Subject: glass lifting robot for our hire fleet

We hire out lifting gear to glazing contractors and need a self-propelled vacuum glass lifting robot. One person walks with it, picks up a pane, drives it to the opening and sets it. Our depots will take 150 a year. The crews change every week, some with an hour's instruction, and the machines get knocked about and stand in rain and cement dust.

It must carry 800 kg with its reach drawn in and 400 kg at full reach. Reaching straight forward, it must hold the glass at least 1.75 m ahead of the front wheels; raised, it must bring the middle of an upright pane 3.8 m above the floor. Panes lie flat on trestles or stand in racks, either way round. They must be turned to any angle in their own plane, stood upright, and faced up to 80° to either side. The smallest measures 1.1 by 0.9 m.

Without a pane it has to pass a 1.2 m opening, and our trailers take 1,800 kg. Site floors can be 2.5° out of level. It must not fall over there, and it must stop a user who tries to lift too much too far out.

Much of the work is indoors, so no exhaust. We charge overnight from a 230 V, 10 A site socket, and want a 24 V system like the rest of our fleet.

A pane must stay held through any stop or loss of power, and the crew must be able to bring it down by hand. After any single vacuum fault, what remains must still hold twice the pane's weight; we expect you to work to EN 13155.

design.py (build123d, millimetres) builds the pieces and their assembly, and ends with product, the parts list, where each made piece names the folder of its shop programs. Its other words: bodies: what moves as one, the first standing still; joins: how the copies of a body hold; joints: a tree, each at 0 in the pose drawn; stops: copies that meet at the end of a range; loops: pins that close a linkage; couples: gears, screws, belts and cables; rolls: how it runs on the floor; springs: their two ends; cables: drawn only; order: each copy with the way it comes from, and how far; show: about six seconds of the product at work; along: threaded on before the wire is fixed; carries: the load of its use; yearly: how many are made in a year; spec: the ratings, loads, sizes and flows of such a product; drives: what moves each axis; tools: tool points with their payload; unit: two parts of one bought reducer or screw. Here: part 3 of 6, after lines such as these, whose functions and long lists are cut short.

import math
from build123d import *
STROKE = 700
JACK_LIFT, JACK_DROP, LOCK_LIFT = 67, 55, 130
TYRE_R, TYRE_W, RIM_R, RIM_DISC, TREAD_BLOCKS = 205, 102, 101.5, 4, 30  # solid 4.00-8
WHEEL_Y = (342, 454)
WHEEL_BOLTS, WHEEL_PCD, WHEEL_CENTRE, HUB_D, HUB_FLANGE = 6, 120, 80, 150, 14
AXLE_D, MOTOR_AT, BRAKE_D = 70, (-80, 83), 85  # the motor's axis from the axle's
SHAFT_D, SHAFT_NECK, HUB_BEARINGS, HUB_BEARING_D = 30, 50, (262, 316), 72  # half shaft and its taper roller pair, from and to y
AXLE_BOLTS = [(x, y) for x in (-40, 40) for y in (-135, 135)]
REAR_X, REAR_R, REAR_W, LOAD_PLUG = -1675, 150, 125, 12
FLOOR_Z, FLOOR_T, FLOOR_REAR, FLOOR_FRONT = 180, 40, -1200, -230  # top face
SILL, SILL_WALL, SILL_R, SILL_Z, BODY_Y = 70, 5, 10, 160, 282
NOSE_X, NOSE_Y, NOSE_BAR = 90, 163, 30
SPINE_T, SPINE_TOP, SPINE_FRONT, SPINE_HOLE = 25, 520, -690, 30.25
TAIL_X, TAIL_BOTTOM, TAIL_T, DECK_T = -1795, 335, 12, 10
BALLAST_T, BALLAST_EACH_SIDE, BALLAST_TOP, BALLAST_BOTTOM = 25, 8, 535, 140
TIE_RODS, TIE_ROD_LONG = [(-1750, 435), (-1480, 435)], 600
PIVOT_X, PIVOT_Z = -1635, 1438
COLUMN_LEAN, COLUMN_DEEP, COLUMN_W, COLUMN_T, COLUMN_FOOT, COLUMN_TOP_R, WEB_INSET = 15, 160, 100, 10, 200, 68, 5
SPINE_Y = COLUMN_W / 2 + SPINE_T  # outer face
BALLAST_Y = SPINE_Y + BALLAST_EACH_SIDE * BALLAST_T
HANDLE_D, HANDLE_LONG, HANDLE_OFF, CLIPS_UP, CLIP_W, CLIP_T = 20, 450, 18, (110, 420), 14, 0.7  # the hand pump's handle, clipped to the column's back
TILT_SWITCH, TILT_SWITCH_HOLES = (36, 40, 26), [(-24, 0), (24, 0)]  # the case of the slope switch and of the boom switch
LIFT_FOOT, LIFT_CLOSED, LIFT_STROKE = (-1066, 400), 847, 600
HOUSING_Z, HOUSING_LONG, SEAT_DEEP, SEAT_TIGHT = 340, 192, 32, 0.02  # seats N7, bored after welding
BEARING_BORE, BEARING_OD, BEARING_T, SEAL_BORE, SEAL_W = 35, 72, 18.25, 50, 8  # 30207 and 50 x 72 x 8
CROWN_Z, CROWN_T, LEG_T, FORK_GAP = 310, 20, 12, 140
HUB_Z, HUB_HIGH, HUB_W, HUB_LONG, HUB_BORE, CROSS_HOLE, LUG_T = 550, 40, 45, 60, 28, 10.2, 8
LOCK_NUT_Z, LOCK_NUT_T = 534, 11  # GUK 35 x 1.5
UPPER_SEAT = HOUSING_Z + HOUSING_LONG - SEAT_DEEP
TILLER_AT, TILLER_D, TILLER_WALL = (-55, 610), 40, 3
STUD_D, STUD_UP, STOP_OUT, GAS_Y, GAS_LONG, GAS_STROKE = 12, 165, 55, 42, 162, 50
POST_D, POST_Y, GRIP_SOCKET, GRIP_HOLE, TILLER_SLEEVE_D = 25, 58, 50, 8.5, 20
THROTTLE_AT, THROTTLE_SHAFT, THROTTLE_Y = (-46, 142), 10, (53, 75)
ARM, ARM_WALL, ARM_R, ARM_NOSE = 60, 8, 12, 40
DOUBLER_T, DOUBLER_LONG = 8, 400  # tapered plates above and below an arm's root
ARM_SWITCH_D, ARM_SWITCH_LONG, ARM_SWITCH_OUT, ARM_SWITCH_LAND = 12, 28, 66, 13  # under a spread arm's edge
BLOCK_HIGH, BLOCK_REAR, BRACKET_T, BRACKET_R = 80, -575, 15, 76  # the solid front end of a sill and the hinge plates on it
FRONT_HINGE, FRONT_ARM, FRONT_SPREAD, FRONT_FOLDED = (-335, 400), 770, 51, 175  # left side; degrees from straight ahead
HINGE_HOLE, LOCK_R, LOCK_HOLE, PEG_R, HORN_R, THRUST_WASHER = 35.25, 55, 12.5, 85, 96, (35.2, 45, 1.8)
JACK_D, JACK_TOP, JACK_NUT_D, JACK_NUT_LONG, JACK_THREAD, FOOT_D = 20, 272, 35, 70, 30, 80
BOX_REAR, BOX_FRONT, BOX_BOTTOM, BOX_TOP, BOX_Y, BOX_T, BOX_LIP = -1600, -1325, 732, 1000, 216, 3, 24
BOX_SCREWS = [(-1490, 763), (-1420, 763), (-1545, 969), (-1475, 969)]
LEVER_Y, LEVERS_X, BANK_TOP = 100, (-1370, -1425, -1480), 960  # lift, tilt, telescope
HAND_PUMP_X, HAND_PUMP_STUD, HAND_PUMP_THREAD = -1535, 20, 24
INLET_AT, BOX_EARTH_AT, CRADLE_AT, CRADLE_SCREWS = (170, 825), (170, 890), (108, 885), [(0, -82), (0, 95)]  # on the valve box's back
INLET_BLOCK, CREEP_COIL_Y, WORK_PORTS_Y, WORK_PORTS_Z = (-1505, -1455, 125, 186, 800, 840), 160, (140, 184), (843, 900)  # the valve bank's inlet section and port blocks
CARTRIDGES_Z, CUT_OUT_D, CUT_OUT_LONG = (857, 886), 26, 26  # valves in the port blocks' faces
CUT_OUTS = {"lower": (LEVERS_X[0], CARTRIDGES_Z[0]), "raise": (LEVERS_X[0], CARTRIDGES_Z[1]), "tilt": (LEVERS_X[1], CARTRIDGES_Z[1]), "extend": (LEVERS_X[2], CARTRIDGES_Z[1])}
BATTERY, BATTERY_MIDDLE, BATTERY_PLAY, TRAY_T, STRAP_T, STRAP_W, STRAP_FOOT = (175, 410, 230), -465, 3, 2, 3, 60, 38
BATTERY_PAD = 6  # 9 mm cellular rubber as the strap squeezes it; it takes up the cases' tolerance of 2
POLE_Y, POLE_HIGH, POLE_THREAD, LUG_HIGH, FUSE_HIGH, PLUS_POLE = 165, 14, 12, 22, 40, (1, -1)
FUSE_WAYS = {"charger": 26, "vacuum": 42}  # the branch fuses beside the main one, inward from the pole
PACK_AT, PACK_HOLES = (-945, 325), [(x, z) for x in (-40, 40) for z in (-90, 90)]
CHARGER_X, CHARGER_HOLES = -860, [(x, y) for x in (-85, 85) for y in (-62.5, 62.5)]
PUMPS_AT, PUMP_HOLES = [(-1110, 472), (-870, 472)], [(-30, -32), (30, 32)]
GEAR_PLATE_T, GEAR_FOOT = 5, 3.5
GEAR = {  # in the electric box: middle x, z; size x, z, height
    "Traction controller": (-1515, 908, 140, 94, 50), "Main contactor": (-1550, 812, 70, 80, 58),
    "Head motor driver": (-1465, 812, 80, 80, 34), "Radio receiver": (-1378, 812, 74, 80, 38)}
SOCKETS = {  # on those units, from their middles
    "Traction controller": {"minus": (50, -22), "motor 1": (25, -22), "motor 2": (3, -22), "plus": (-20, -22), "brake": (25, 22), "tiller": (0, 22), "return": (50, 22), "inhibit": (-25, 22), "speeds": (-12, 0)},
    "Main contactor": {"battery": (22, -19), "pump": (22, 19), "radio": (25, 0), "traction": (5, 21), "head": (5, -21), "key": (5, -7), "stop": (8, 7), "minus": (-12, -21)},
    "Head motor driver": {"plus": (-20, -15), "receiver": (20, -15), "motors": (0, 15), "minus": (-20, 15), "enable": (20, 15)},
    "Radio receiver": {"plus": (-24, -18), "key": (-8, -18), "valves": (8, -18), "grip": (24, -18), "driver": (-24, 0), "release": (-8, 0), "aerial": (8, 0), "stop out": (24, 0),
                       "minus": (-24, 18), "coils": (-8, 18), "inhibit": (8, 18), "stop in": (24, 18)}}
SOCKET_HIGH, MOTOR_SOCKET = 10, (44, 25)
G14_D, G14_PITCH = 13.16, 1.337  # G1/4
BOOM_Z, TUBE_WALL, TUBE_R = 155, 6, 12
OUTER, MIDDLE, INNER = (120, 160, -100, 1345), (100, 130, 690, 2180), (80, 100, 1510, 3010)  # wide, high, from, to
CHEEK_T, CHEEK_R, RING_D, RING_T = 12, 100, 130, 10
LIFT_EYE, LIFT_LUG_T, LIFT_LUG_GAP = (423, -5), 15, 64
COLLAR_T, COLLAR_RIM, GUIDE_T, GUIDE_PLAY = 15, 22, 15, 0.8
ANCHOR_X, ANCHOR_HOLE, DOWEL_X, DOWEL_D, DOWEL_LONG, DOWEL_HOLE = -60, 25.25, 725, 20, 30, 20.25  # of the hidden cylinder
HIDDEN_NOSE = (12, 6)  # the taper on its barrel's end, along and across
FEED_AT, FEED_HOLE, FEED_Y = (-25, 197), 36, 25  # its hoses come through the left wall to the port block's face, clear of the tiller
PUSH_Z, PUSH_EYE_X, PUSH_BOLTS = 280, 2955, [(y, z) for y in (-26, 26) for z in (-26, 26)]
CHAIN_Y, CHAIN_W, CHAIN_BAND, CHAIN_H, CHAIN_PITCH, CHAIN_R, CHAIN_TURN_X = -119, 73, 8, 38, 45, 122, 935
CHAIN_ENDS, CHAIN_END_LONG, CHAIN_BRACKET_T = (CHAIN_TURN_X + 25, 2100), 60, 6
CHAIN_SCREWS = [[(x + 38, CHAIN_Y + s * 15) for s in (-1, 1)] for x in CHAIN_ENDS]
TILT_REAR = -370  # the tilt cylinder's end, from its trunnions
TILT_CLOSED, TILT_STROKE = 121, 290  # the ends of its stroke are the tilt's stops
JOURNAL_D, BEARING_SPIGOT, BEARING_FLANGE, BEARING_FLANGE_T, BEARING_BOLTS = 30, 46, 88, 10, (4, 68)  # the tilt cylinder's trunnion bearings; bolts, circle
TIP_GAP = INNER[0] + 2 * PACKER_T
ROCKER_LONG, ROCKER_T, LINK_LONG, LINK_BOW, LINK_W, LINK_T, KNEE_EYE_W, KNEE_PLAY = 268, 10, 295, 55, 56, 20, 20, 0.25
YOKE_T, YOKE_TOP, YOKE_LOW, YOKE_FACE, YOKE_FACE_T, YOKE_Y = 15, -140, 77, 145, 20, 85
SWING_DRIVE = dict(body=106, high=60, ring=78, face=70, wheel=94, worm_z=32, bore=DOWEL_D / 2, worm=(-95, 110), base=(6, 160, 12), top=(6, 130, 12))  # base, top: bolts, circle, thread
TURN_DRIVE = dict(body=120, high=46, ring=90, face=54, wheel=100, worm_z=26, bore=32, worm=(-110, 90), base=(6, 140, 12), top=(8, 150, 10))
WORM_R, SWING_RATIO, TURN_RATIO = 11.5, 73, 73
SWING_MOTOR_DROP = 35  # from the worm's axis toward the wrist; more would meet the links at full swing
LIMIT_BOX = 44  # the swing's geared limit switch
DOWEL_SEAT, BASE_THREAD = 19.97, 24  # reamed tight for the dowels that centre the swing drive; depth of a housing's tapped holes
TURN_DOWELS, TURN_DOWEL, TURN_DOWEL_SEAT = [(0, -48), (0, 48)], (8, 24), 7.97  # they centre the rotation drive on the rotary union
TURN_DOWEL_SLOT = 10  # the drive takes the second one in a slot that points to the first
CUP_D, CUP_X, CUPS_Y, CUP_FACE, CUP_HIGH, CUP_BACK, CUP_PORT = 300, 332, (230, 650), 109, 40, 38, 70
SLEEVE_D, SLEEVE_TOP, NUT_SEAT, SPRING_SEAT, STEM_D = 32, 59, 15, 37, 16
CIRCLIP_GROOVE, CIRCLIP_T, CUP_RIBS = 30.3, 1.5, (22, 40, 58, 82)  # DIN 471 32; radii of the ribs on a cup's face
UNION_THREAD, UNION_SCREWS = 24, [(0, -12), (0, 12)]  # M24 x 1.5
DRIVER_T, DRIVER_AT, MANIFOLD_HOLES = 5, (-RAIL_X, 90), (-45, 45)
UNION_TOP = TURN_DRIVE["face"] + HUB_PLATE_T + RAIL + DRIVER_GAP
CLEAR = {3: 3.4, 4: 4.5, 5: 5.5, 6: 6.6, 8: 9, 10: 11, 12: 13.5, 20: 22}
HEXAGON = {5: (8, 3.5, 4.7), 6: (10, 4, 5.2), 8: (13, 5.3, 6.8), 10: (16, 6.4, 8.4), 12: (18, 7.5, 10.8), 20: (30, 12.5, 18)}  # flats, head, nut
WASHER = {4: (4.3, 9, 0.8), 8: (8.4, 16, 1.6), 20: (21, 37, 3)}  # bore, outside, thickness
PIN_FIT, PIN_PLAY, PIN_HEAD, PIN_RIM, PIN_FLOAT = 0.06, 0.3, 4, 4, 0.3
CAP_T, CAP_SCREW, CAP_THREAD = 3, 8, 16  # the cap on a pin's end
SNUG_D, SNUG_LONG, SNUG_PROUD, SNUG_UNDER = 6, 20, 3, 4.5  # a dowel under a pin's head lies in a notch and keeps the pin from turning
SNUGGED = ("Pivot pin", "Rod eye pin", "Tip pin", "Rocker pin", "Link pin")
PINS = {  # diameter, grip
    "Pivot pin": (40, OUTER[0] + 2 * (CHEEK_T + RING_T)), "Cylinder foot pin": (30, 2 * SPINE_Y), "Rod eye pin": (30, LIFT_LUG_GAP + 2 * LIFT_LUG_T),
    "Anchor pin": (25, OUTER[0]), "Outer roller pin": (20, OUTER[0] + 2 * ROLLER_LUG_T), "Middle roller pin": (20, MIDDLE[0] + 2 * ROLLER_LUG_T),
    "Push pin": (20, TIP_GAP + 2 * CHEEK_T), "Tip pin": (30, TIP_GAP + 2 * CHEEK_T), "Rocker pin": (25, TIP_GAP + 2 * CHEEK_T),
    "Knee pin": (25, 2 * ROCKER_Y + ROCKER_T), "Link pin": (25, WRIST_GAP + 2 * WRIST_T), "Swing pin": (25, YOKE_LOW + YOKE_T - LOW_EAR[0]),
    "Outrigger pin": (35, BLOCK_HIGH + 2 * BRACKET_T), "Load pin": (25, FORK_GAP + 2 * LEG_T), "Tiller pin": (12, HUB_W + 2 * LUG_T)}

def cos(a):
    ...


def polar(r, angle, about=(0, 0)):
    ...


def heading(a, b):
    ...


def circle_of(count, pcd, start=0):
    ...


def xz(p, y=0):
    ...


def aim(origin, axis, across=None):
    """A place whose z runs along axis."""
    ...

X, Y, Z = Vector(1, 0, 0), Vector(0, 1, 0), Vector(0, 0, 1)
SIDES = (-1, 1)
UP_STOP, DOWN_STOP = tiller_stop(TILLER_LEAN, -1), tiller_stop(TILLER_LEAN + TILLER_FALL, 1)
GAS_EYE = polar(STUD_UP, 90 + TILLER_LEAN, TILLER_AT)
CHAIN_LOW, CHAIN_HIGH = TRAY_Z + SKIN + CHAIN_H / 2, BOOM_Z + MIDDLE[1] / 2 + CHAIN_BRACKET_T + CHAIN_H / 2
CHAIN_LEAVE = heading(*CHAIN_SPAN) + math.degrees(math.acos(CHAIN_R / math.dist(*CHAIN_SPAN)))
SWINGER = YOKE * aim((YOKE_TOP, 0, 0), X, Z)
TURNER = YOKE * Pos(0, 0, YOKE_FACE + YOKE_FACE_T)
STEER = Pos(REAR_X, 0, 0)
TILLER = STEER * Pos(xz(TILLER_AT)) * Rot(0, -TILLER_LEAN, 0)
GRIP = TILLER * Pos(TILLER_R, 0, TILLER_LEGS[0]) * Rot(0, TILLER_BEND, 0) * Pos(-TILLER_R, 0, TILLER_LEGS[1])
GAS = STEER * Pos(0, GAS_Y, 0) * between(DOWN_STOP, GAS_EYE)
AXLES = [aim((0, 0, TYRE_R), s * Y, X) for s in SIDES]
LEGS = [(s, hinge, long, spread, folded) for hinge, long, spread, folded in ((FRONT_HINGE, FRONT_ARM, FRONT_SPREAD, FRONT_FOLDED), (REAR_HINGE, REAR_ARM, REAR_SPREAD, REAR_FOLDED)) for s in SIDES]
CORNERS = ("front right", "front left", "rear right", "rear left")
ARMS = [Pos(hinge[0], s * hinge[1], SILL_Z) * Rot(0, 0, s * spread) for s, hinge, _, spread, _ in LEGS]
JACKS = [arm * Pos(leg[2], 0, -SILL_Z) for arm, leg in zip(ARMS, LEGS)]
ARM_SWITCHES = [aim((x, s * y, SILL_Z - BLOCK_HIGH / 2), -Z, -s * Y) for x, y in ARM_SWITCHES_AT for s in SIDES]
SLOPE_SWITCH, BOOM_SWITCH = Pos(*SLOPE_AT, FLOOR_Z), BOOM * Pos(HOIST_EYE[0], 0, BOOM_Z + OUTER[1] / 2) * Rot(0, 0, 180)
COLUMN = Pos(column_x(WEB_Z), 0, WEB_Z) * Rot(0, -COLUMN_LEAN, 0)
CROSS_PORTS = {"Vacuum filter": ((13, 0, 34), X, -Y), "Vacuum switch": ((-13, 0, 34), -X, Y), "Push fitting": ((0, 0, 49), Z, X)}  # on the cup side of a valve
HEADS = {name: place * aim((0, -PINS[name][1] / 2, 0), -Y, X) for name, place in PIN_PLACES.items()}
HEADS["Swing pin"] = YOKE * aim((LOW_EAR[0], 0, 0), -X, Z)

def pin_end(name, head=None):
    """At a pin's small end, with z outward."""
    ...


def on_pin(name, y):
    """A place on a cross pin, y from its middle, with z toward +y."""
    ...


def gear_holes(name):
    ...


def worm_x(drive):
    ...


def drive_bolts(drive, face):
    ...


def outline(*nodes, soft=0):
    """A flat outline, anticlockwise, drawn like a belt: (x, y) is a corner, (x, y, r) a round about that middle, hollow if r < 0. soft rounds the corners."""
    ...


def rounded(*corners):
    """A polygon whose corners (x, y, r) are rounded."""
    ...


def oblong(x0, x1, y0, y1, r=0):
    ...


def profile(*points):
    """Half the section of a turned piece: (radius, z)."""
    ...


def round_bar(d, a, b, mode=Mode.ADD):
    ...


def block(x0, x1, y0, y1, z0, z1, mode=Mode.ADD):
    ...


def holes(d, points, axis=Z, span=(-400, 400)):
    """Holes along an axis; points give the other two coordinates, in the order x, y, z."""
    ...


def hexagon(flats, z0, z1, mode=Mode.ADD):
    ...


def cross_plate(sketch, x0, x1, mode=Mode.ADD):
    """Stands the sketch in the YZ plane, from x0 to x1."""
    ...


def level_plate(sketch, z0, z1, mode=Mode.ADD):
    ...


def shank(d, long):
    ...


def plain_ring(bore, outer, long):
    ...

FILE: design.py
def make_rim():
    half = [(WHEEL_CENTRE / 2, RIM_DISC / 2), (88, RIM_DISC / 2), (RIM_R - 3.5, 14), (RIM_R - 3.5, 40), (111, 40), (111, 37), (RIM_R, 37)]
    with BuildPart() as rim:
        revolve(profile(*half, *[(r, -z) for r, z in half[::-1]]))
        holes(CLEAR[12], circle_of(WHEEL_BOLTS, WHEEL_PCD))
    return rim.part


def make_transaxle():
    """Axle tube, gear case, motor and brake about the axle's middle."""
    (mx, mz), (y0, y1), pad = MOTOR_AT, HUB_BEARINGS, FLOOR_Z - TYRE_R
    with BuildPart() as axle:
        round_bar(AXLE_D, (0, -y0, 0), (0, y0, 0))
        block(-AXLE_D, AXLE_D, -NOSE_Y - 4, NOSE_Y + 4, -AXLE_D, pad, Mode.SUBTRACT)
        extrude(Plane.XZ.offset(-20) * outline((0, 0, 55), (mx, mz, 64)), amount=80, dir=Y)
        round_bar(124, (mx, -156, mz), (mx, 20, mz))
        round_bar(BRAKE_D, (mx, -250, mz), (mx, -156, mz))
        block(mx - 25, mx + 25, -120, -60, mz + 50, mz + 76)  # terminals
        for s in SIDES:
            round_bar(HUB_BEARING_D + 32, (0, s * (y0 - 8), 0), (0, s * (y1 + 8), 0))
            block(-55, 55, s * 115, s * 155, pad, -2)
            round_bar(SHAFT_D + 0.2, (0, s * 170, 0), (0, s * y0, 0), Mode.SUBTRACT)
            round_bar(HUB_BEARING_D + 0.2, (0, s * y0, 0), (0, s * y1, 0), Mode.SUBTRACT)
            round_bar(SHAFT_NECK + 0.2, (0, s * y1, 0), (0, s * (y1 + 8), 0), Mode.SUBTRACT)
        holes(12, AXLE_BOLTS, Z, (pad, -2))
    return axle.part


def make_half_shaft():
    face, (y0, y1), r, seat, neck = WHEEL_Y[0] - RIM_DISC / 2, HUB_BEARINGS, SHAFT_D / 2, HUB_BEARING_D / 2, SHAFT_NECK / 2
    with BuildPart() as shaft:
        revolve(profile((0, 171), (r, 171), (r, y0 + 0.1), (seat, y0 + 0.1), (seat, y1 - 0.1), (neck, y1 - 0.1), (neck, face - HUB_FLANGE, 1.9), (HUB_D / 2, face - HUB_FLANGE), (HUB_D / 2, face),
                        (WHEEL_CENTRE / 2 - 0.1, face), (WHEEL_CENTRE / 2 - 0.1, face + 9), (WHEEL_CENTRE / 2 - 1, face + 10), (0, face + 10)))
        holes(12, circle_of(WHEEL_BOLTS, WHEEL_PCD), Z, (face - HUB_FLANGE, face))
    return shaft.part


def make_rear_tyre():
    w = REAR_W / 2
    with BuildPart() as tyre:
        revolve(profile((88, -w + 4), (115, -w, 40), (REAR_R, -w + 2, 24), (REAR_R, w - 2, 24), (115, w, 40), (88, w - 4)))
    return tyre.part


def make_rear_hub():
    half = [(12.5, FORK_GAP / 2 - 0.5), (20, FORK_GAP / 2 - 0.5), (20, 62), (34, 62), (36, 8), (80, 8), (82, 56), (88, 56)]
    with BuildPart() as hub:
        revolve(profile(*half, *[(r, -z) for r, z in half[::-1]]))
    return hub.part


def make_tiller_head():
    """Socket, pod, wings and loop grips; z = 0 is the stem's end."""
    with BuildPart() as head:
        round_bar(52, (0, 0, -GRIP_SOCKET), (0, 0, 10))
        for z, x, deep, wide in ((5, 0, 46, 46), (50, -8, 70, 96), (120, -20, 76, 104), (170, -30, 56, 76)):
            with BuildSketch(Plane.XY.offset(z)):
                with Locations((x, 0)):
                    RectangleRounded(deep, wide, 20)
        loft()
        with BuildSketch(Plane.YZ.offset(-32)) as grips:
            add(rounded((-40, 22), (40, 22), (160, 62, 30), (170, 160, 40), (-170, 160, 40), (-160, 62, 30)))
            for s in SIDES:
                add(rounded((s * 58, 84, 10), (s * 138, 84, 12), (s * 143, 136, 18), (s * 58, 136, 10)), mode=Mode.SUBTRACT)
        extrude(amount=26)
        round_bar(TILLER_D + 0.2, (0, 0, -GRIP_SOCKET), (0, 0, 0), Mode.SUBTRACT)
        holes(GRIP_HOLE, [(0, -GRIP_SOCKET / 2)], Y)
        holes(THROTTLE_SHAFT, [THROTTLE_AT], Y)
        for s in SIDES:
            block(-12, 12, s * 24.5, s * 30, -GRIP_SOCKET / 2 - 12, -GRIP_SOCKET / 2 + 12, Mode.SUBTRACT)
    return head.part


def make_throttle():
    """A thumb wing on each side of the pod."""
    (x, z), (near, far) = THROTTLE_AT, THROTTLE_Y
    with BuildPart() as wings:
        round_bar(THROTTLE_SHAFT, (x, -near, z), (x, near, z))
        for s in SIDES:
            extrude(Plane.XZ.offset(-s * near) * outline((x, z, 12), (x - 8, z + 24, 4), (x - 20, z - 16, 4)), amount=far - near, dir=s * Y)
    return wings.part

def make_belly_button():
    with BuildPart() as button:
        level_plate(oblong(-56, -6, -36, 36, 18), 170, 196)
        fillet(button.edges().group_by(Axis.Z)[-1], 10)
    return button.part


def make_gas_spring():
    with BuildPart() as tube:
        round_bar(16, (0, -3, 0), (0, 3, 0))
        block(0, 14, -3, 3, -5, 5)
        round_bar(18, (13, 0, 0), (94, 0, 0))
        round_bar(15, (24, 0, 0), (24 + GAS_STROKE + 8, 0, 0), Mode.SUBTRACT)
        round_bar(8.1, (30, 0, 0), (94, 0, 0), Mode.SUBTRACT)
        holes(8.1, [(0, 0)], Y)
    return tube.part


def make_gas_rod():
    """Its eye is the origin."""
    piston = 24 + GAS_STROKE - GAS_LONG
    with BuildPart() as rod:
        round_bar(16, (0, -3, 0), (0, 3, 0))
        block(-14, 0, -3, 3, -5, 5)
        round_bar(8, (piston, 0, 0), (-13, 0, 0))
        round_bar(14.9, (piston, 0, 0), (piston + 8, 0, 0))
        holes(8.1, [(0, 0)], Y)
    return rod.part


# ================================================================ bought units: hydraulics
def eye(x, pin_d, outer, wide):
    round_bar(outer, (x, -wide / 2, 0), (x, wide / 2, 0))
    holes(pin_d + 0.1, [(x, 0)], Y, (-wide, wide))


def cylinder_room(bore, rod, x0, x1, mouth):
    round_bar(bore, (x0, 0, 0), (x1, 0, 0), Mode.SUBTRACT)
    round_bar(rod + 0.1, (x0 + 1, 0, 0), (mouth, 0, 0), Mode.SUBTRACT)


def piston_rod(bore, rod, piston, long, pin_d, outer, wide):
    """The eye is the origin; piston is the x of the piston's rear face."""
    with BuildPart() as part:
        round_bar(bore - 0.1, (piston, 0, 0), (piston + long, 0, 0))
        round_bar(rod, (piston, 0, 0), (-outer / 2 - 2, 0, 0))
        block(-outer / 2 - 3, 0, -min(wide, rod) / 2 + 0.5, min(wide, rod) / 2 - 0.5, -rod / 2 + 1, rod / 2 - 1)
        eye(0, pin_d, outer, wide)
    return part.part


def make_lift_barrel():
    mouth = LIFT_CLOSED - 44
    with BuildPart() as barrel:
        round_bar(80, (24, 0, 0), (mouth - 30, 0, 0))
        round_bar(88, (mouth - 30, 0, 0), (mouth, 0, 0))
        block(150, 230, -30, 30, -85, -30)  # counterbalance valve
        round_bar(14, (225, 0, -52), (mouth - 75, 0, -52))  # pipe to the rod side
        round_bar(24, (mouth - 70, 0, -30), (mouth - 70, 0, -64))
        eye(0, 30, 56, COLUMN_W - 1)
        cylinder_room(70, 40, 70, 70 + LIFT_STROKE + 50, mouth)
    return barrel.part


def make_lift_rod():
    return piston_rod(70, 40, 70 - LIFT_CLOSED, 50, 30, 56, LIFT_LUG_GAP - 1)


def make_hidden_barrel():
    """Fed through its rod, which points to the boom's tail; the origin lies between the two dowels. Its tapered nose leads it back into the inner tube, which leaves it at full reach."""
    y, end, (along, across) = MIDDLE[0] / 2 - TUBE_WALL - 0.2, 25 + STROKE + 55, HIDDEN_NOSE
    with BuildPart() as barrel:
        block(-25, 25, -y, y, -35, 35)
        revolve(rounded((25, 0), (end, 0), (end, 30 - across), (end - along, 30), (25, 30)), axis=Axis.X)
        round_bar(50, (25, 0, 0), (25 + STROKE + 40, 0, 0), Mode.SUBTRACT)
        round_bar(30.1, (-25, 0, 0), (26, 0, 0), Mode.SUBTRACT)
        for s in SIDES:
            round_bar(DOWEL_D, (0, s * (MIDDLE[0] / 2 + 1 - DOWEL_LONG), 0), (0, s * y, 0), Mode.SUBTRACT)
    return barrel.part


def make_hidden_rod():
    ports = ANCHOR_X - FEED_AT[0]
    with BuildPart() as rod:
        add(piston_rod(50, 30, ANCHOR_X - DOWEL_X - 65, 40, 25, 46, OUTER[0] - 2 * TUBE_WALL - 1))
        block(ports - 11, ports + 11, -FEED_Y, FEED_Y, -20, FEED_AT[1] - BOOM_Z + 16)  # double holding valve and ports
    return rod.part


def make_push_barrel():
    """The origin lies on its flange's face."""
    with BuildPart() as barrel:
        round_bar(50, (-STROKE - 75, 0, 0), (COLLAR_T, 0, 0))
        cross_plate(oblong(-36, 36, -36, 36, 6), -14, 0)
        block(-STROKE - 70, -STROKE - 20, -20, 44, -16, 28)  # double holding valve and ports
        round_bar(10, (-STROKE - 25, 0, 30), (-40, 0, 30))
        round_bar(18, (-40, 0, 15), (-40, 0, 38))
        cylinder_room(40, 25, -STROKE - 62, -27, COLLAR_T)
        holes(8, PUSH_BOLTS, X, (-14, 0))
    return barrel.part


def make_push_rod():
    return piston_rod(40, 25, MIDDLE[3] - COLLAR_T - 62 - PUSH_EYE_X, 35, 20, 38, 24)


def make_tilt_barrel():
    """The origin lies between its trunnions, which are one forging with their ring."""
    y, rear, r, end = TIP_GAP / 2 - 0.5, TILT_REAR, (JOURNAL_D - PIN_FIT) / 2, TIP_GAP / 2 + CHEEK_T + BEARING_FLANGE_T
    with BuildPart() as barrel:
        revolve(aim((0, 0, 0), Y) * profile((0, -end), (r - 1, -end), (r, 1 - end), (r, end - 1), (r - 1, end), (0, end)), axis=Axis.Y)
        round_bar(80, (rear, 0, 0), (40, 0, 0))
        cross_plate(oblong(-y, y, -43, 43, 16), -20, 20)
        round_bar(24, (rear + 22, 0, 30), (rear + 22, 0, 56))
        block(-70, -28, -24, 24, 28, 66)  # double holding valve
        cylinder_room(70, 35, rear + 12, rear + 47 + TILT_STROKE, 40)
    return barrel.part


def make_tilt_rod():
    return piston_rod(70, 35, TILT_REAR + 12 - TILT_CLOSED, 35, 25, LINK_W, KNEE_EYE_W)


def make_power_pack():
    """Flange, pump block, motor, start relay and oil tank. z = 0 lies on the spine, x runs to the rear, y up."""
    with BuildPart() as pack:
        level_plate(oblong(-54, 54, -104, 104, 8), 0, 10)
        block(-55, 55, -62, 62, 10, 150)
        round_bar(125, (-245, 0, 85), (-55, 0, 85))
        round_bar(46, (-190, 50, 85), (-190, 105, 85))
        cross_plate(oblong(-118, 205, 20, 200, 20), 55, 245)
        round_bar(44, (150, 200, 130), (150, 232, 130))
        holes(CLEAR[8], PACK_HOLES)
    return pack.part


def make_valve_bank():
    """Inlet section, three spools with coils and the hand pump, on a foot plate; in the machine's coordinates."""
    y, (x0, x1, y0, y1, z0, z1) = COLUMN_W / 2 + BOX_T, INLET_BLOCK
    with BuildPart() as bank:
        extrude(Plane.XZ.offset(-y) * oblong(BOX_REAR + 14, BOX_FRONT - 8, BOX_BOTTOM + 8, BOX_TOP - 8, 5), amount=GEAR_PLATE_T, dir=Y)
        block(HAND_PUMP_X - 45, LEVERS_X[0] + 30, y + GEAR_PLATE_T, 140, z1, 930)
        block(*INLET_BLOCK)  # pressure, return and suction ports, relief valve and creep valve
        round_bar(32, (x1, CREEP_COIL_Y, (z0 + z1) / 2), (x1 + 45, CREEP_COIL_Y, (z0 + z1) / 2))
        for x in LEVERS_X:
            block(x - 20, x + 20, LEVER_Y - 22, LEVER_Y + 22, 930, BANK_TOP)
            round_bar(42, (x, LEVER_Y, 775), (x, LEVER_Y, z1))
            block(x - 18, x + 18, *WORK_PORTS_Y, *WORK_PORTS_Z)
            round_bar(8, (x, LEVER_Y, BANK_TOP - 16), (x, LEVER_Y, BANK_TOP), Mode.SUBTRACT)
        for spot in CUT_OUTS.values():
            round_bar(CUT_OUT_D, xz(spot, WORK_PORTS_Y[1]), xz(spot, WORK_PORTS_Y[1] + CUT_OUT_LONG))
        block(HAND_PUMP_X - 18, LEVERS_X[2], *WORK_PORTS_Y, *WORK_PORTS_Z)  # the telescope's sequence block, and its two valves
        for z in CARTRIDGES_Z:
            round_bar(20, (HAND_PUMP_X, WORK_PORTS_Y[1], z), (HAND_PUMP_X, WORK_PORTS_Y[1] + 20, z))
        block(HAND_PUMP_X - 20, HAND_PUMP_X + 20, LEVER_Y - 22, LEVER_Y + 22, 930, BANK_TOP)  # hand pump
        holes(HAND_PUMP_STUD, [(HAND_PUMP_X, LEVER_Y)], Z, (BANK_TOP - HAND_PUMP_THREAD, BANK_TOP))
        holes(CLEAR[8], BOX_SCREWS, Y)
    return bank.part


def make_pump_socket():
    """Takes the hand pump's handle; its boot seals on the box's roof."""
    roof = BOX_TOP - BANK_TOP
    with BuildPart() as socket:
        shank(HAND_PUMP_STUD, HAND_PUMP_STUD)
        revolve(profile((0, 0), (14, 0), (14, 8), (9, 14), (9, roof), (25, roof), (25, roof + 3), (20, roof + 5), (14, roof + 20), (14, roof + 55), (0, roof + 55)))
        holes(HANDLE_D + 0.5, [(0, 0)], Z, (roof + 15, roof + 55))
    return socket.part


def make_pump_handle():
    return plain_ring(HANDLE_D - 5, HANDLE_D, HANDLE_LONG)


def make_handle_clip():
    """A tool clip of spring strip; its jaws stand closer than the handle is thick."""
    t, half, jaws = CLIP_T, CLIP_W / 2, HANDLE_D - 0.6
    with BuildPart() as clip:
        block(-half, half, -5 - t, 5 + t, 0, HANDLE_OFF)
        round_bar(jaws + 2 * t, (-half, 0, HANDLE_OFF), (half, 0, HANDLE_OFF))
        holes(jaws, [(0, HANDLE_OFF)], X)
        block(-half, half, -5, 5, t, HANDLE_OFF, Mode.SUBTRACT)
        block(-half, half, -8, 8, HANDLE_OFF, HANDLE_OFF + HANDLE_D, Mode.SUBTRACT)
        for s in SIDES:
            cross_plate(Pos(8 * s, HANDLE_OFF + 6) * Rot(0, 0, -45 * s) * oblong(-t / 2, t / 2, 0, 4), -half, half)  # lead-in
        holes(CLEAR[4], [(0, 0)])
    return clip.part


def make_valve_lever():
    """Its boot seals on the box's roof."""
    roof = BOX_TOP - BANK_TOP
    with BuildPart() as lever:
        revolve(profile((0, -14), (4, -14), (4, 0), (6, 0), (6, roof), (18, roof), (18, roof + 3), (15, roof + 4), (12, 66), (5, 84), (4, 112), (8, 118), (9, 138, 6), (0, 138)))
    return lever.part


# ================================================================ bought units: electrics and vacuum
def make_battery():
    a, b, c = BATTERY
    with BuildPart() as battery:
        level_plate(oblong(-a / 2, a / 2, -b / 2, b / 2, 8), 0, c)
        chamfer(battery.edges().group_by(Axis.Z)[0] + battery.edges().group_by(Axis.Z)[-1], 2.5)
        for s in SIDES:
            round_bar(20, (0, s * POLE_Y, c), (0, s * POLE_Y, c + POLE_HIGH))
        holes(8, [(0, s * POLE_Y) for s in SIDES], Z, (c + POLE_HIGH - POLE_THREAD, c + POLE_HIGH))
    return battery.part


def make_battery_pad():
    with BuildPart() as pad:
        block(5 - BATTERY[0], BATTERY[0] - 5, -STRAP_W / 2, STRAP_W / 2, 0, BATTERY_PAD + 0.3)
    return pad.part


def make_battery_lug():
    with BuildPart() as lug:
        shank(8, POLE_THREAD - 2)
        revolve(profile((0, 0), (15, 0), (15, 10), (10, LUG_HIGH), (0, LUG_HIGH)))
    return lug.part


def make_battery_fuse():
    """The main fuse on the pole, and two branch fuses beside it."""
    with BuildPart() as fuse:
        shank(8, POLE_THREAD - 2)
        revolve(profile((0, 0), (15, 0), (15, FUSE_HIGH - 12), (10, FUSE_HIGH), (0, FUSE_HIGH)))
        block(-12, 12, 0, max(FUSE_WAYS.values()) + 8, 2, FUSE_HIGH - 14)
        for y in FUSE_WAYS.values():
            round_bar(12, (0, y, FUSE_HIGH - 14), (0, y, FUSE_HIGH))
    return fuse.part


def make_earth_lug():
    with BuildPart() as lug:
        add(plain_ring(6.4, 12, 1))
        block(5, 18, -2.5, 2.5, 0, 1)
        block(10, 18, -2.5, 2.5, 1, 6)
    return lug.part


def make_charger():
    with BuildPart() as charger:
        level_plate(oblong(-95, 95, -75, 75, 5), 0, 3)
        block(-75, 75, -110, 110, 3, 58)
        with Locations((0, 0, 62)):
            with GridLocations(14, 0, 11, 1):
                Box(3, 210, 8)
        holes(CLEAR[6], CHARGER_HOLES)
    return charger.part


def gear_case(name):
    _, _, wide, deep, high = GEAR[name]
    with BuildPart() as case:
        level_plate(oblong(-wide / 2, wide / 2, -deep / 2, deep / 2, 4), 0, GEAR_FOOT)
        level_plate(oblong(3 - wide / 2, wide / 2 - 3, 12 - deep / 2, deep / 2 - 12, 5), GEAR_FOOT, high - SOCKET_HIGH)
        for spot in SOCKETS[name].values():
            level_plate(Pos(spot) * rounded((-6, -5), (6, -5), (6, 2), (3, 5), (-6, 5)), high - SOCKET_HIGH, high)  # keyed by its corner
        holes(CLEAR[4], gear_holes(name))
    return case.part


def make_tilt_switch():
    long, wide, high = TILT_SWITCH
    with BuildPart() as case:
        level_plate(oblong(TILT_SWITCH_HOLES[0][0] - 6, TILT_SWITCH_HOLES[1][0] + 6, -wide / 2, wide / 2, 4), 0, GEAR_FOOT)
        level_plate(oblong(-long / 2, long / 2, -wide / 2, wide / 2, 4), GEAR_FOOT, high)
        round_bar(12, (0, 0, high), (0, 0, high + SOCKET_HIGH))  # M12 plug, keyed
        holes(CLEAR[4], TILT_SWITCH_HOLES)
    return case.part


def make_arm_switch():
    """z = 0 is its sensing face."""
    with BuildPart() as switch:
        round_bar(ARM_SWITCH_D, (0, 0, 0), (0, 0, ARM_SWITCH_LONG))
    return switch.part


def panel_device(head):
    """A 22 mm panel device: its head's profile, and the contact block behind the panel."""
    with BuildPart() as device:
        revolve(profile((0, -14), (11, -14), (11, 0), (15, 0), *head))
        round_bar(22, (0, 0, -44), (0, 0, -14))
    return device.part


def make_stop_button():
    return panel_device([(15, 11), (9, 11), (9, 22), (20, 24), (20, 39, 9), (0, 39)])


def make_key_switch():
    with BuildPart() as switch:
        add(panel_device([(15, 11), (10, 18), (0, 18)]))
        block(-11, 11, -1.2, 1.2, 18, 44)
    return switch.part


def make_release_switch():
    with BuildPart() as switch:
        add(panel_device([(15, 11), (12, 14), (0, 14)]))
        block(-13, 13, -3.5, 3.5, 14, 28)
    return switch.part


def make_aerial():
    with BuildPart() as aerial:
        revolve(profile((0, -14), (11, -14), (11, 0), (17, 0), (17, 8), (9, 12), (7, 38, 4), (0, 38)))
    return aerial.part


def make_cradle():
    """z = 0 lies on the valve box's back, y is up."""
    with BuildPart() as cradle:
        level_plate(oblong(-35, 35, CRADLE_SCREWS[0][1] - 9, CRADLE_SCREWS[1][1] + 9, 8), 0, 3)
        block(-35, 35, -72, -15, 3, 41)
        block(-32, 32, -69, -15, 3, 38, Mode.SUBTRACT)
        holes(CLEAR[5], CRADLE_SCREWS)
    return cradle.part


def make_transmitter():
    """Two two-step buttons each for lift, telescope, tilt, swing and rotation; start, grip, two that release when pressed together, and a stop."""
    with BuildPart() as case:
        level_plate(oblong(-31.5, 31.5, -69, 85, 10), 3, 34)
        with Locations((0, -2, 35)):
            with GridLocations(26, 17, 2, 7):
                Cylinder(6, 4)
        round_bar(18, (0, 70, 34), (0, 70, 42))
    return case.part


def make_alarm_lamp():
    return panel_device([(15, 8), (12, 8), (12, 20, 6), (0, 20)])


def make_battery_gauge():
    return panel_device([(15, 9), (13, 11), (0, 11)])


def make_mains_inlet():
    return panel_device([(15, 4), (13, 4), (13, 22, 3), (0, 22)])


def make_gauge():
    with BuildPart() as gauge:
        revolve(profile((0, -13), (G14_D / 2, -13), (G14_D / 2, 0), (10, 0), (10, 8), (24.5, 8), (24.5, 35), (22, 35), (22, 32), (0, 32)))
    return gauge.part


def make_vacuum_pump():
    """Foot, crank case, diaphragm head and motor; z = 0 lies on the spine."""
    with BuildPart() as pump:
        level_plate(oblong(-42, 42, -41, 41, 5), 0, 3)
        block(-24, 40, -24, 24, 3, 80)
        round_bar(62, (-120, 0, 45), (-24, 0, 45))
        level_plate(oblong(-24, 40, -24, 24, 10), 80, 100)
        round_bar(10, (8, 0, 100), (8, 0, 114))
        holes(CLEAR[6], PUMP_HOLES)
    return pump.part


def port_stud():
    round_bar(G14_D, (0, 0, -8), (0, 0, 0))
    hexagon(17, 0, 8)


def make_vacuum_switch():
    with BuildPart() as switch:
        port_stud()
        round_bar(32, (0, 0, 8), (0, 0, 45))
        block(-16, 16, -10, 10, 45, 68)
    return switch.part


def make_vacuum_valve():
    """A pulse on either winding of its coil throws it over, and a magnet keeps it there."""
    with BuildPart() as valve:
        port_stud()
        block(-16, 16, -13, 13, 8, 45)
        round_bar(26, (0, 0, 45), (0, 0, 80))
        holes(G14_D, [(0, 26)], X, (-16, -6))
    return valve.part


def make_vacuum_cross():
    with BuildPart() as cross:
        port_stud()
        block(-13, 13, -11, 11, 8, 49)
        for mouth, way, _ in CROSS_PORTS.values():
            round_bar(G14_D, mouth, Vector(mouth) - 9 * way, Mode.SUBTRACT)
    return cross.part


def make_drain_plug():
    with BuildPart() as plug:
        port_stud()
    return plug.part


def make_vacuum_filter():
    """Its bowl hangs toward +x."""
    with BuildPart() as part:
        port_stud()
        block(-12, 12, -17, 17, 8, 48)
        round_bar(32, (12, 0, 28), (48, 0, 28))
        round_bar(10, (0, 0, 48), (0, 0, 60))
    return part.part


def make_push_fitting():
    with BuildPart() as fitting:
        port_stud()
        round_bar(13, (0, 0, 8), (0, 0, 20))
    return fitting.part


def make_cup_cock():
    with BuildPart() as cock:
        port_stud()
        block(-9, 9, -9, 9, 8, 32)
        round_bar(10, (0, 0, 32), (0, 0, 42))
        block(9, 17, -3, 3, 8, 32)
    return cock.part


def make_manifold():
    with BuildPart() as manifold:
        block(-55, 55, -12, 12, 0, 20)
        for x in (-27, -9, 9, 27):
            round_bar(11, (x, 0, 20), (x, 0, 30))
        holes(CLEAR[4], [(x, 0) for x in MANIFOLD_HOLES])
    return manifold.part


def make_cup_rubber():
    """z = 0 is the lip's plane."""
    r = CUP_D / 2
    with BuildPart() as rubber:
        revolve(profile((0, -28), (110, -28), (r, -3), (r, 0), (r - 5, 0), (r - 30, -12), (104, -14), (102, -10), (0, -10)))
        for rib in CUP_RIBS:
            revolve(profile((rib - 3, -10), (rib + 3, -10), (rib + 2, -8), (rib - 2, -8)))
        block(0, CUP_RIBS[-1] + 5, -3, 3, -10, 0, Mode.SUBTRACT)  # the air's way to the port
        holes(8, [(CUP_PORT, 0)])
    return rubber.part


def make_cup_plate():
    nut_z = NUT_SEAT - CUP_FACE
    with BuildPart() as plate:
        revolve(profile((0, nut_z - 14), (5.5, nut_z - 14), (6, nut_z - 13.5), (6, nut_z), (STEM_D / 2, nut_z), (STEM_D / 2, -CUP_HIGH), (24, -CUP_HIGH), (26, -CUP_BACK), (92, -CUP_BACK), (108, -28), (0, -28)))
        holes(G14_D, [(CUP_PORT, 0)])
    return plate.part


def make_union_stem():
    """z = 0 lies on the yoke's face plate."""
    with BuildPart() as stem:
        revolve(profile((0, -YOKE_FACE_T - 6), (UNION_THREAD / 2, -YOKE_FACE_T - 6), (UNION_THREAD / 2, 0), (20, 0), (20, 68), (14, 68), (14, 102), (17, 102), (17, 106), (0, 106)))
    return stem.part


def make_union_sleeve():
    with BuildPart() as sleeve:
        revolve(profile((14.05, 68.5), (26, 68.5), (26, UNION_TOP), (0, UNION_TOP), (0, 106.5), (17.1, 106.5), (17.1, 101.8), (14.05, 101.8)))
        holes(6, UNION_SCREWS, Z, (UNION_TOP - 12, UNION_TOP))
    return sleeve.part


def chain_joints():
    """The drag chain's pins, from the tray round the bend to the middle stage."""
    middle, end = (CHAIN_TURN_X, CHAIN_LOW + CHAIN_R), (CHAIN_ENDS[1], CHAIN_HIGH)
    start = polar(CHAIN_R, CHAIN_LEAVE, middle)
    path = Wire([Edge.make_three_point_arc((CHAIN_TURN_X, CHAIN_LOW), polar(CHAIN_R, 180, middle), start), Edge.make_line(start, end)])
    count = round(path.length / CHAIN_PITCH)
    return [tuple(path.position_at(k / count))[:2] for k in range(count + 1)]


def chain_run(pins, foot, holes_at):
    """Two side bands, a cross bar above and below at every link, and a foot to screw down."""
    links = [Pos((a[0] + b[0]) / 2, (a[1] + b[1]) / 2) * Rot(0, 0, heading(a, b)) for a, b in zip(pins, pins[1:])]
    with BuildSketch(Plane.XZ) as bars:
        with Locations(*[link * Pos(0, s * (CHAIN_H / 2 - 3)) for link in links for s in SIDES]):
            Rectangle(18, 4)
        with Locations((foot[0] + 38, foot[1] - CHAIN_H / 2 + 2)):
            Rectangle(36, 4)
    with BuildSketch(Plane.XZ.offset(CHAIN_W / 2)) as band:
        with Locations(*links):
            RectangleRounded(math.dist(*pins[-2:]) + 12, CHAIN_H - 1, 12)
        with Locations((foot[0] + CHAIN_END_LONG / 2, foot[1] + 0.5)):
            Rectangle(CHAIN_END_LONG, CHAIN_H - 1)
    with BuildPart() as chain:
        extrude(bars.sketch, amount=CHAIN_W / 2 - 2, both=True)
        extrude([*band.sketch.faces(), *(Pos(0, CHAIN_W - CHAIN_BAND, 0) * band.sketch).faces()], amount=CHAIN_BAND, dir=Y)
        holes(CLEAR[6], [(x, y - CHAIN_Y) for x, y in holes_at])
    return chain.part


def make_drag_chain():
    return chain_run(chain_joints(), (CHAIN_ENDS[1], CHAIN_HIGH), CHAIN_SCREWS[1])


def make_chain_foot():
    return chain_run([(CHAIN_TURN_X + 14, CHAIN_LOW), (CHAIN_ENDS[0] + 10, CHAIN_LOW)], (CHAIN_ENDS[0], CHAIN_LOW), CHAIN_SCREWS[0])


# ================================================================ bought units: slewing drives, standing on z = 0
def screw_heads(face, spots):
    for spot in spots:
        extrude(face * Pos(spot) * rounded(*circle_of(6, HEXAGON[5][0] / cos(30))), amount=HEXAGON[5][1], dir=face.z_axis.direction)


def slew_housing(drive, dowels=()):
    x, z, (y0, y1) = worm_x(drive), drive["worm_z"], drive["worm"]
    foot, wheel_z = drive["base"][1] / 2 + 14, drive["high"] - 22
    with BuildPart() as housing:
        round_bar(2 * min(foot, drive["body"]), (0, 0, 0), (0, 0, 8))
        round_bar(2 * drive["body"], (0, 0, 8), (0, 0, drive["high"]))
        round_bar(46, (x, y0, z), (x, y1, z))
        block(x - 24, x + 24, y0 - 12, y0 + 22, z - 24, z + 24)  # the worm's end bearing
        screw_heads(aim((x, y0 - 12, z), -Y, X), circle_of(4, 50, 45))
        holes(2 * drive["bore"], [(0, 0)])
        round_bar(2 * drive["wheel"] + 0.2, (0, 0, wheel_z - 0.1), (0, 0, drive["high"] - 3.9), Mode.SUBTRACT)
        round_bar(2 * drive["ring"] + 0.2, (0, 0, wheel_z), (0, 0, drive["high"]), Mode.SUBTRACT)
        round_bar(2 * WORM_R + 2, (x, -30.1, z), (x, 30.1, z), Mode.SUBTRACT)
        round_bar(15.1, (x, y0, z), (x, y1, z), Mode.SUBTRACT)
        holes(drive["base"][2], drive_bolts(drive, "base"), Z, (0, BASE_THREAD))
        if dowels:
            deep = TURN_DOWEL[1] / 2 + 2
            holes(TURN_DOWEL[0], dowels[:1], Z, (0, deep))
            with BuildSketch():
                with Locations(dowels[1]):
                    SlotOverall(TURN_DOWEL_SLOT, TURN_DOWEL[0], rotation=heading(*dowels))
            extrude(amount=deep, mode=Mode.SUBTRACT)
    return housing.part


def slew_ring(drive):
    """Output ring and worm wheel."""
    low, high = drive["high"] - 22, drive["high"] - 4
    with BuildPart() as ring:
        revolve(profile((drive["bore"], low), (drive["wheel"], low), (drive["wheel"], high), (drive["ring"], high), (drive["ring"], drive["face"]), (drive["bore"], drive["face"])))
        holes(drive["top"][2], drive_bolts(drive, "top"), Z, (drive["face"] - 22, drive["face"]))
    return ring.part


def slew_worm(drive):
    x, z, (y0, y1) = worm_x(drive), drive["worm_z"], drive["worm"]
    with BuildPart() as worm:
        round_bar(15, (x, y0 + 1, z), (x, y1 - 0.5, z))
        round_bar(2 * WORM_R, (x, -30, z), (x, 30, z))
    return worm.part


def make_swing_gearbox():
    x, y = worm_x(SWING_DRIVE), SWING_DRIVE["worm"][1]
    with BuildPart() as box:
        level_plate(oblong(x - 27, x + 27, y, y + 66, 10), 2, 66)
        round_bar(56, (x, y + 66, 32), (x, y + 71, 32))
        screw_heads(aim((x, y + 71, 32), Y, X), circle_of(4, 42, 45))
        level_plate(outline((x - SWING_MOTOR_DROP, y + 33, 30), (x, y + 33, 26)), -22, -7)
        round_bar(48, (x, y + 33, -7), (x, y + 33, 2))
    return box.part


def make_swing_limit_switch():
    """Geared cams on the worm's free end, which open at both ends of the swing."""
    x, z, y = worm_x(SWING_DRIVE), SWING_DRIVE["worm_z"], SWING_DRIVE["worm"][0] - 12
    with BuildPart() as switch:
        round_bar(30, (x, y, z), (x, y - 5, z))
        extrude(Plane.XZ.offset(5 - y) * oblong(x - 24, x + 24, z - 24, z + 24, 6), amount=LIMIT_BOX - 5, dir=-Y)
    return switch.part


def make_turn_gearbox():
    x, y = worm_x(TURN_DRIVE), TURN_DRIVE["worm"][1]
    with BuildPart() as box:
        cross_plate(oblong(y, y + 60, -14, 50, 10), x - 22, x + 22)
        cross_plate(oblong(y, y + 60, -82, -2, 10), x - 50, x - 12)
    return box.part


def make_turn_cover():
    x, y = worm_x(TURN_DRIVE), TURN_DRIVE["worm"][1]
    with BuildPart() as cover:
        extrude(Plane.XZ.offset(8 - y) * oblong(x - 10, x + 50, -78, 0, 6), amount=3, dir=Y)
        block(x - 10, x + 22, y - 5, y, -12, 0)
        screw_heads(aim((x, y - 8, 0), -Y, X), [(42, -8), (42, -70), (-2, -70)])
    return cover.part


def make_head_motor():
    with BuildPart() as motor:
        revolve(profile((0, 0), (28, 0), (28, 6), (33, 6), (33, 88), (34, 88), (34, 108, 6), (0, 108)))
        round_bar(20, (0, 0, MOTOR_SOCKET[1]), (0, *MOTOR_SOCKET))  # 30 A plug, keyed
    return motor.part


# ================================================================ where each copy stands, in the order of assembly
PLACES, BODIES, JOINS = {}, {"chassis": []}, []
HERE, STUB_OF_CUP = Location(), (2, 3, 1, 4)
SWING_MOTOR = SWINGER * aim((worm_x(SWING_DRIVE) - SWING_MOTOR_DROP, SWING_DRIVE["worm"][1] + 33, -22), -Z, X)
TURN_MOTOR = TURNER * aim((worm_x(TURN_DRIVE) - 12, TURN_DRIVE["worm"][1] + 30, -50), X, -Z)


def put(name, body, places, way=Z, travel=60, **joins):
    """Sets copies of a piece on a body, and gives their steps. way: where they come from, in their own coordinates.
    joins: a kind of join, with the piece whose last copy takes it, or with one copy for each place."""
    steps = []
    for k, place in enumerate(places if isinstance(places, list) else [places]):
        partners = [(last(to) if isinstance(to, str) else to[k], kind) for kind, to in joins.items()]
        PLACES.setdefault(name, []).append(place)
        BODIES.setdefault(body, []).append(last(name))
        JOINS.extend([last(name), other, kind] for other, kind in partners)
        steps.append({"put": [last(name)], "from": toward(place, way), "travel": travel})
    return steps


def last(name):
    return name if name not in PLACES else f"{name}-{len(PLACES[name])}"


def copies(name):
    return [f"{name}-{k + 1}" for k in range(len(PLACES[name]))]


def point(place, at=(0, 0, 0)):
    return [round(c, 3) for c in (place * Pos(at)).position]


def toward(place, way):
    return [round(c, 6) for c in (place * Pos(way)).position - place.position]


def together(steps):
    return [{**steps[0], "put": [copy for step in steps for copy in step["put"]]}]


def by_path(steps, place, *moves):
    """The last of the steps, with several straight moves from its place outward."""
    return steps[:-1] + [{"put": steps[-1]["put"], "path": [toward(place, move) for move in moves]}]


def built_aside(name, steps, way, travel, place=HERE):
    return [{"group": name, "steps": steps}, {"put": ["@" + name], "from": toward(place, way), "travel": travel}]


def screws(kind, d, long, body, heads, axis, place=HERE, sunk=1):
    return together(put(f"{kind} M{d}x{long}", body, [place * aim(head, axis) for head in heads], Z, long + sunk))


def nuts(kind, d, body, seats, axis, place=HERE):
    return together(put(f"{kind} M{d}", body, [place * aim(seat, axis) for seat in seats], Z, 2 * d))


def pinned(name, body, head=None):
    """The cap's screw is tight on the pin's end and set with thread locker, as are the screws of pads and bearings; no join lists it"""
    (d, grip), head = PINS[name], head or HEADS[name]
    steps, end = put(name, body, head, Z, grip + 10), pin_end(name, head)
    if name in SNUGGED:
        snug = put("Snug", body, head * aim((d / 2 + SNUG_PROUD - SNUG_LONG, 0, -SNUG_UNDER), X), Z, SNUG_LONG + 5, press=name)
        steps = built_aside(name.lower(), steps + snug, Z, grip + 10, head)
    return steps + put(f"Pin cap {d}", body, end, Z, 10) + screws("Button screw", CAP_SCREW, 16, body, [(0, 0, CAP_T)], Z, end)


def bushed(d, long, body, seat, places):
    return put(f"Bush {d}x{long}", body, places, -Z, long + 2, press=seat)


def welded(name, body, places, way, travel, to):
    return put(name, body, places, way, travel, weld=to)


def pair(name, body, y, to, place=HERE, travel=40):
    """Two like plates, welded on from either side."""
    return [step for s in SIDES for step in welded(name, body, place * Pos(0, s * y, 0), s * Y, travel, to if isinstance(to, str) else [to[s > 0]])]


def tilt_switch(name, body, place):
    return put(name, body, place, Z, 40) + screws("Cap screw", 4, 8, body, [(*p, GEAR_FOOT) for p in TILT_SWITCH_HOLES], Z, place)

def build_chassis():
    on = "chassis"
    steps = put("Floor plate", on, Pos(0, 0, FLOOR_Z))
    for over in (Rot(180, 0, 0), HERE):
        side = Pos(0, 0, SILL_Z) * over
        steps += welded("Outrigger block", on, side * Pos(0, BODY_Y - SILL / 2, 0), Y, 20, "Floor plate") + welded("Sill", on, side * Pos(0, BODY_Y - SILL / 2, 0), Y, 20, "Floor plate")
        steps += welded("Outrigger bracket", on, [side * Pos(0, 0, s * (BLOCK_HIGH + BRACKET_T) / 2) for s in SIDES], Y, 80, "Outrigger block")
        JOINS.append([last("Sill"), last("Outrigger block"), "weld"])
    steps += welded("Nose bar", on, Pos(NOSE_X - NOSE_BAR / 2, 0, FLOOR_Z + NOSE_BAR / 2), Z, 40, "Floor plate")
    steps += welded("Spine", on, [Pos(0, s * (SPINE_Y - SPINE_T / 2), 0) for s in SIDES], Z, 60, "Floor plate")
    column = put("Column side", on, Pos(0, (COLUMN_T - COLUMN_W) / 2, 0), weld=["Spine-1"])
    column += welded("Column web", on, [COLUMN * Pos(s * (COLUMN_DEEP / 2 - WEB_INSET - COLUMN_T / 2), 0, 0) for s in SIDES], Y, 20, "Column side")
    column += welded("Column side", on, Pos(0, (COLUMN_W - COLUMN_T) / 2, 0), Y, 20, "Column web")
    column += welded("Column boss", on, aim((PIVOT_X, 0.5 - OUTER[0] / 2, PIVOT_Z), Y), Z, OUTER[0], "Column side")
    JOINS.extend([["Column side-2", "Column web-1", "weld"], ["Column side-2", "Spine-2", "weld"], ["Column boss-1", "Column side-1", "weld"]])
    steps += built_aside("column", column, Z, SPINE_TOP)
    steps += welded("Steering deck", on, STEER * Pos(0, 0, SPINE_TOP), Z, 20, "Spine")
    steps += welded("Steering housing", on, STEER * Pos(0, 0, HOUSING_Z), Z, HOUSING_LONG + 10, "Steering deck")
    steps += welded("Tail plate", on, Pos(TAIL_X, 0, 0), -X, 20, "Spine")
    steps += welded("Steering stop", on, [STEER * Pos((HUB_W + POST_D) / 2 + LUG_T, s * POST_Y, SPINE_TOP + DECK_T) for s in SIDES], Z, 20, "Steering deck")
    JOINS.extend([[name + "-1", "Spine-1", "weld"] for name in ("Steering deck", "Steering housing", "Tail plate")] + [["Steering housing-1", "Spine-2", "weld"]])
    return steps + bushed(40, 40, on, "Column boss", [aim((PIVOT_X, s * (OUTER[0] / 2 - 0.5), PIVOT_Z), -s * Y) for s in SIDES])


def build_chassis_fittings():
    on, back = "chassis", WEB_INSET - COLUMN_DEEP / 2
    steps = tilt_switch("Slope switch", on, SLOPE_SWITCH)
    steps += together(put("Arm switch", on, ARM_SWITCHES, Z, BRACKET_T + 5)) + together(put("Switch nut", on, [place * Pos(0, 0, BRACKET_T) for place in ARM_SWITCHES], Z, 20))
    for clip in (COLUMN * aim((back, 0, z), -X, Z) for z in CLIPS_UP):
        steps += put("Handle clip", on, clip, Z, 20) + nuts("Washer", 4, on, [(0, 0, CLIP_T)], Z, clip) + screws("Cap screw", 4, 6, on, [(0, 0, CLIP_T + WASHER[4][2])], Z, clip)
    steps += put("Pump handle", on, COLUMN * Pos(back - HANDLE_OFF, 0, (sum(CLIPS_UP) - HANDLE_LONG) / 2), -X, 40, clamp="Handle clip")
    JOINS.append(["Pump handle-1", "Handle clip-1", "clamp"])
    return steps


def build_steering():
    on, steps = "steering", []
    for z, out, seal_z in ((HOUSING_Z + SEAT_DEEP, -Z, HOUSING_Z + 1), (UPPER_SEAT, Z, HOUSING_Z + HOUSING_LONG - 1)):
        seat = STEER * aim((0, 0, z), out)
        steps += together(put("Bearing cup", "chassis", seat, Z, 2 * SEAT_DEEP, press="Steering housing") + put("Bearing cone", on, seat))
        steps += put("Shaft seal", "chassis", STEER * aim((0, 0, seal_z), -out), -Z, 12, press="Steering housing")
    fork = put("Fork crown", on, STEER * Pos(0, 0, CROWN_Z)) + welded("Spindle", on, STEER * Pos(0, 0, CROWN_Z), Z, 30, "Fork crown") + pair("Fork leg", on, (FORK_GAP + LEG_T) / 2, "Fork crown", STEER)
    wheel = on_pin("Load pin", 0)
    fork += together(put("Rear hub", "rear wheel", wheel, X, 2 * REAR_R) + put("Rear tyre", "rear wheel", wheel)) + pinned("Load pin", on)
    steps += built_aside("fork", fork, -Z, 300)
    steps += put("Seal ring", on, STEER * Pos(0, 0, UPPER_SEAT + BEARING_T), Z, 80) + put("Bearing nut", on, STEER * Pos(0, 0, LOCK_NUT_Z), Z, 60)
    middle, out = HUB_Z + HUB_HIGH / 2, HUB_W / 2 + LUG_T
    hub = put("Tiller hub", on, STEER * Pos(0, 0, middle)) + pair("Tiller lug", on, (HUB_W + LUG_T) / 2, "Tiller hub", STEER)
    hub += welded("Tiller stop", on, STEER * aim(xz(UP_STOP), Y), Z, 80, "Tiller lug") + welded("Spring stud", on, STEER * aim(xz(DOWN_STOP), Y), Z, 80, "Tiller lug")
    steps += built_aside("tiller hub", hub, Z, 50)
    steps += screws("Cap screw", 10, 75, on, [(0, -out, middle)], -Y, STEER) + nuts("Lock nut", 10, on, [(0, out, middle)], Y, STEER)
    stem = put("Tiller stem", "tiller", TILLER) + welded("Tiller sleeve", "tiller", on_pin("Tiller pin", 0.3 - HUB_W / 2), Z, 50, "Tiller stem")
    stem += welded("Spring stud", "tiller", STEER * aim(xz(GAS_EYE), Y), Z, 80, "Tiller stem")
    steps += built_aside("tiller stem", stem, Z, 100, TILLER) + put("Tiller pin", on, HEADS["Tiller pin"], Z, 80) + put("Tiller clip", on, pin_end("Tiller pin"), Y, 20)
    steps += together(put("Gas spring", "gas spring", GAS, Y, 15) + put("Gas rod", "gas rod", GAS * Pos(math.dist(DOWN_STOP, GAS_EYE), 0, 0)))
    for body, stud in ((on, DOWN_STOP), ("tiller", GAS_EYE)):
        steps += put("Stud clip", body, STEER * aim(xz(stud, GAS_Y + 3.35), Y, X), Y, 14)
    steps += together(put("Tiller head", "tiller", GRIP, Z, 60) + put("Belly button", "tiller", GRIP) + put("Throttle", "tiller", GRIP))
    return steps + screws("Cap screw", 8, 60, "tiller", [(0, -24.5, -GRIP_SOCKET / 2)], -Y, GRIP) + nuts("Lock nut", 8, "tiller", [(0, 24.5, -GRIP_SOCKET / 2)], Y, GRIP)


def build_ballast():
    on, steps = "chassis", []
    for s in SIDES:
        steps += put("Ballast plate", on, [Pos(0, s * (SPINE_Y + (k + 0.5) * BALLAST_T), 0) for k in range(BALLAST_EACH_SIDE)], s * Y, 30)
    steps += together(put("Tie rod", on, [aim(xz(p, TIE_ROD_LONG / 2), Y) for p in TIE_RODS], Z, TIE_ROD_LONG + 10))
    for s in SIDES:
        steps += nuts("Washer", 20, on, [xz(p, s * BALLAST_Y) for p in TIE_RODS], s * Y) + nuts("Nut", 20, on, [xz(p, s * (BALLAST_Y + WASHER[20][2])) for p in TIE_RODS], s * Y)
    return steps


def build_axle():
    steps = together(put("Transaxle", "chassis", Pos(0, 0, TYRE_R), Z, 100) + put("Half shaft", "right wheels", AXLES[0]) + put("Half shaft", "left wheels", AXLES[1]))
    return steps + screws("Hex bolt", 12, 55, "chassis", [(*p, FLOOR_Z - FLOOR_T) for p in AXLE_BOLTS], -Z)


def build_wheels():
    steps = []
    for on, axle in zip(("right wheels", "left wheels"), AXLES):
        inner, outer = [together(put("Rim", on, axle * Pos(0, 0, y), Z, 130) + put("Tyre", on, axle * Pos(0, 0, y))) for y in WHEEL_Y]
        steps += inner + put("Wheel spacer", on, axle * Pos(0, 0, WHEEL_Y[0] + RIM_DISC / 2)) + outer
        steps += screws("Hex bolt", 12, 130, on, [(*p, WHEEL_Y[1] + RIM_DISC / 2) for p in circle_of(WHEEL_BOLTS, WHEEL_PCD)], Z, axle)
    return steps


def build_outriggers():
    steps, root, top = [], ARM / 2 + DOUBLER_T, BLOCK_HIGH / 2 + BRACKET_T
    for corner, (s, hinge, long, _, _), arm, jack in zip(CORNERS, LEGS, ARMS, JACKS):
        on, (tube, plate), faces = corner + " arm", ("Front arm", "Arm doubler") if long == FRONT_ARM else ("Rear arm", "Rear doubler"), [arm, arm * Rot(180, 0, 0)]
        leg = put(tube, on, arm) + welded(plate, on, [face * Pos(0, 0, ARM / 2) for face in faces], Z, 10, tube) + welded("Arm cap", on, arm * Pos(long + ARM_NOSE, 0, 0), X, 10, tube)
        leg += welded("Jack nut", on, jack * Pos(0, 0, SILL_Z - JACK_NUT_LONG / 2), Z, 80, tube)
        leg += put("Jack foot", corner + " jack", jack, -Z, 160) + put("Wing nut", corner + " jack", jack * Pos(0, 0, JACK_TOP - 22), Z, 30)
        leg += put("Wing nut pin", corner + " jack", jack * aim((0, -16, JACK_TOP - 11), Y), Z, 40, press="Jack foot")
        steps += built_aside(on, leg, X, 160, arm) + put("Thrust washer", "chassis", [face * Pos(0, 0, root + 0.1) for face in faces], X, 130) + pinned("Outrigger pin", "chassis", arm * Pos(0, 0, top))
        steps += screws("Cap screw", 8, 10, on, [(PEG_R, 0, root)], Z, arm, sunk=BRACKET_T) + put("Lock pin", corner + " lock", arm * Pos(LOCK_R, 0, top), Z, LOCK_LIFT)
    return steps
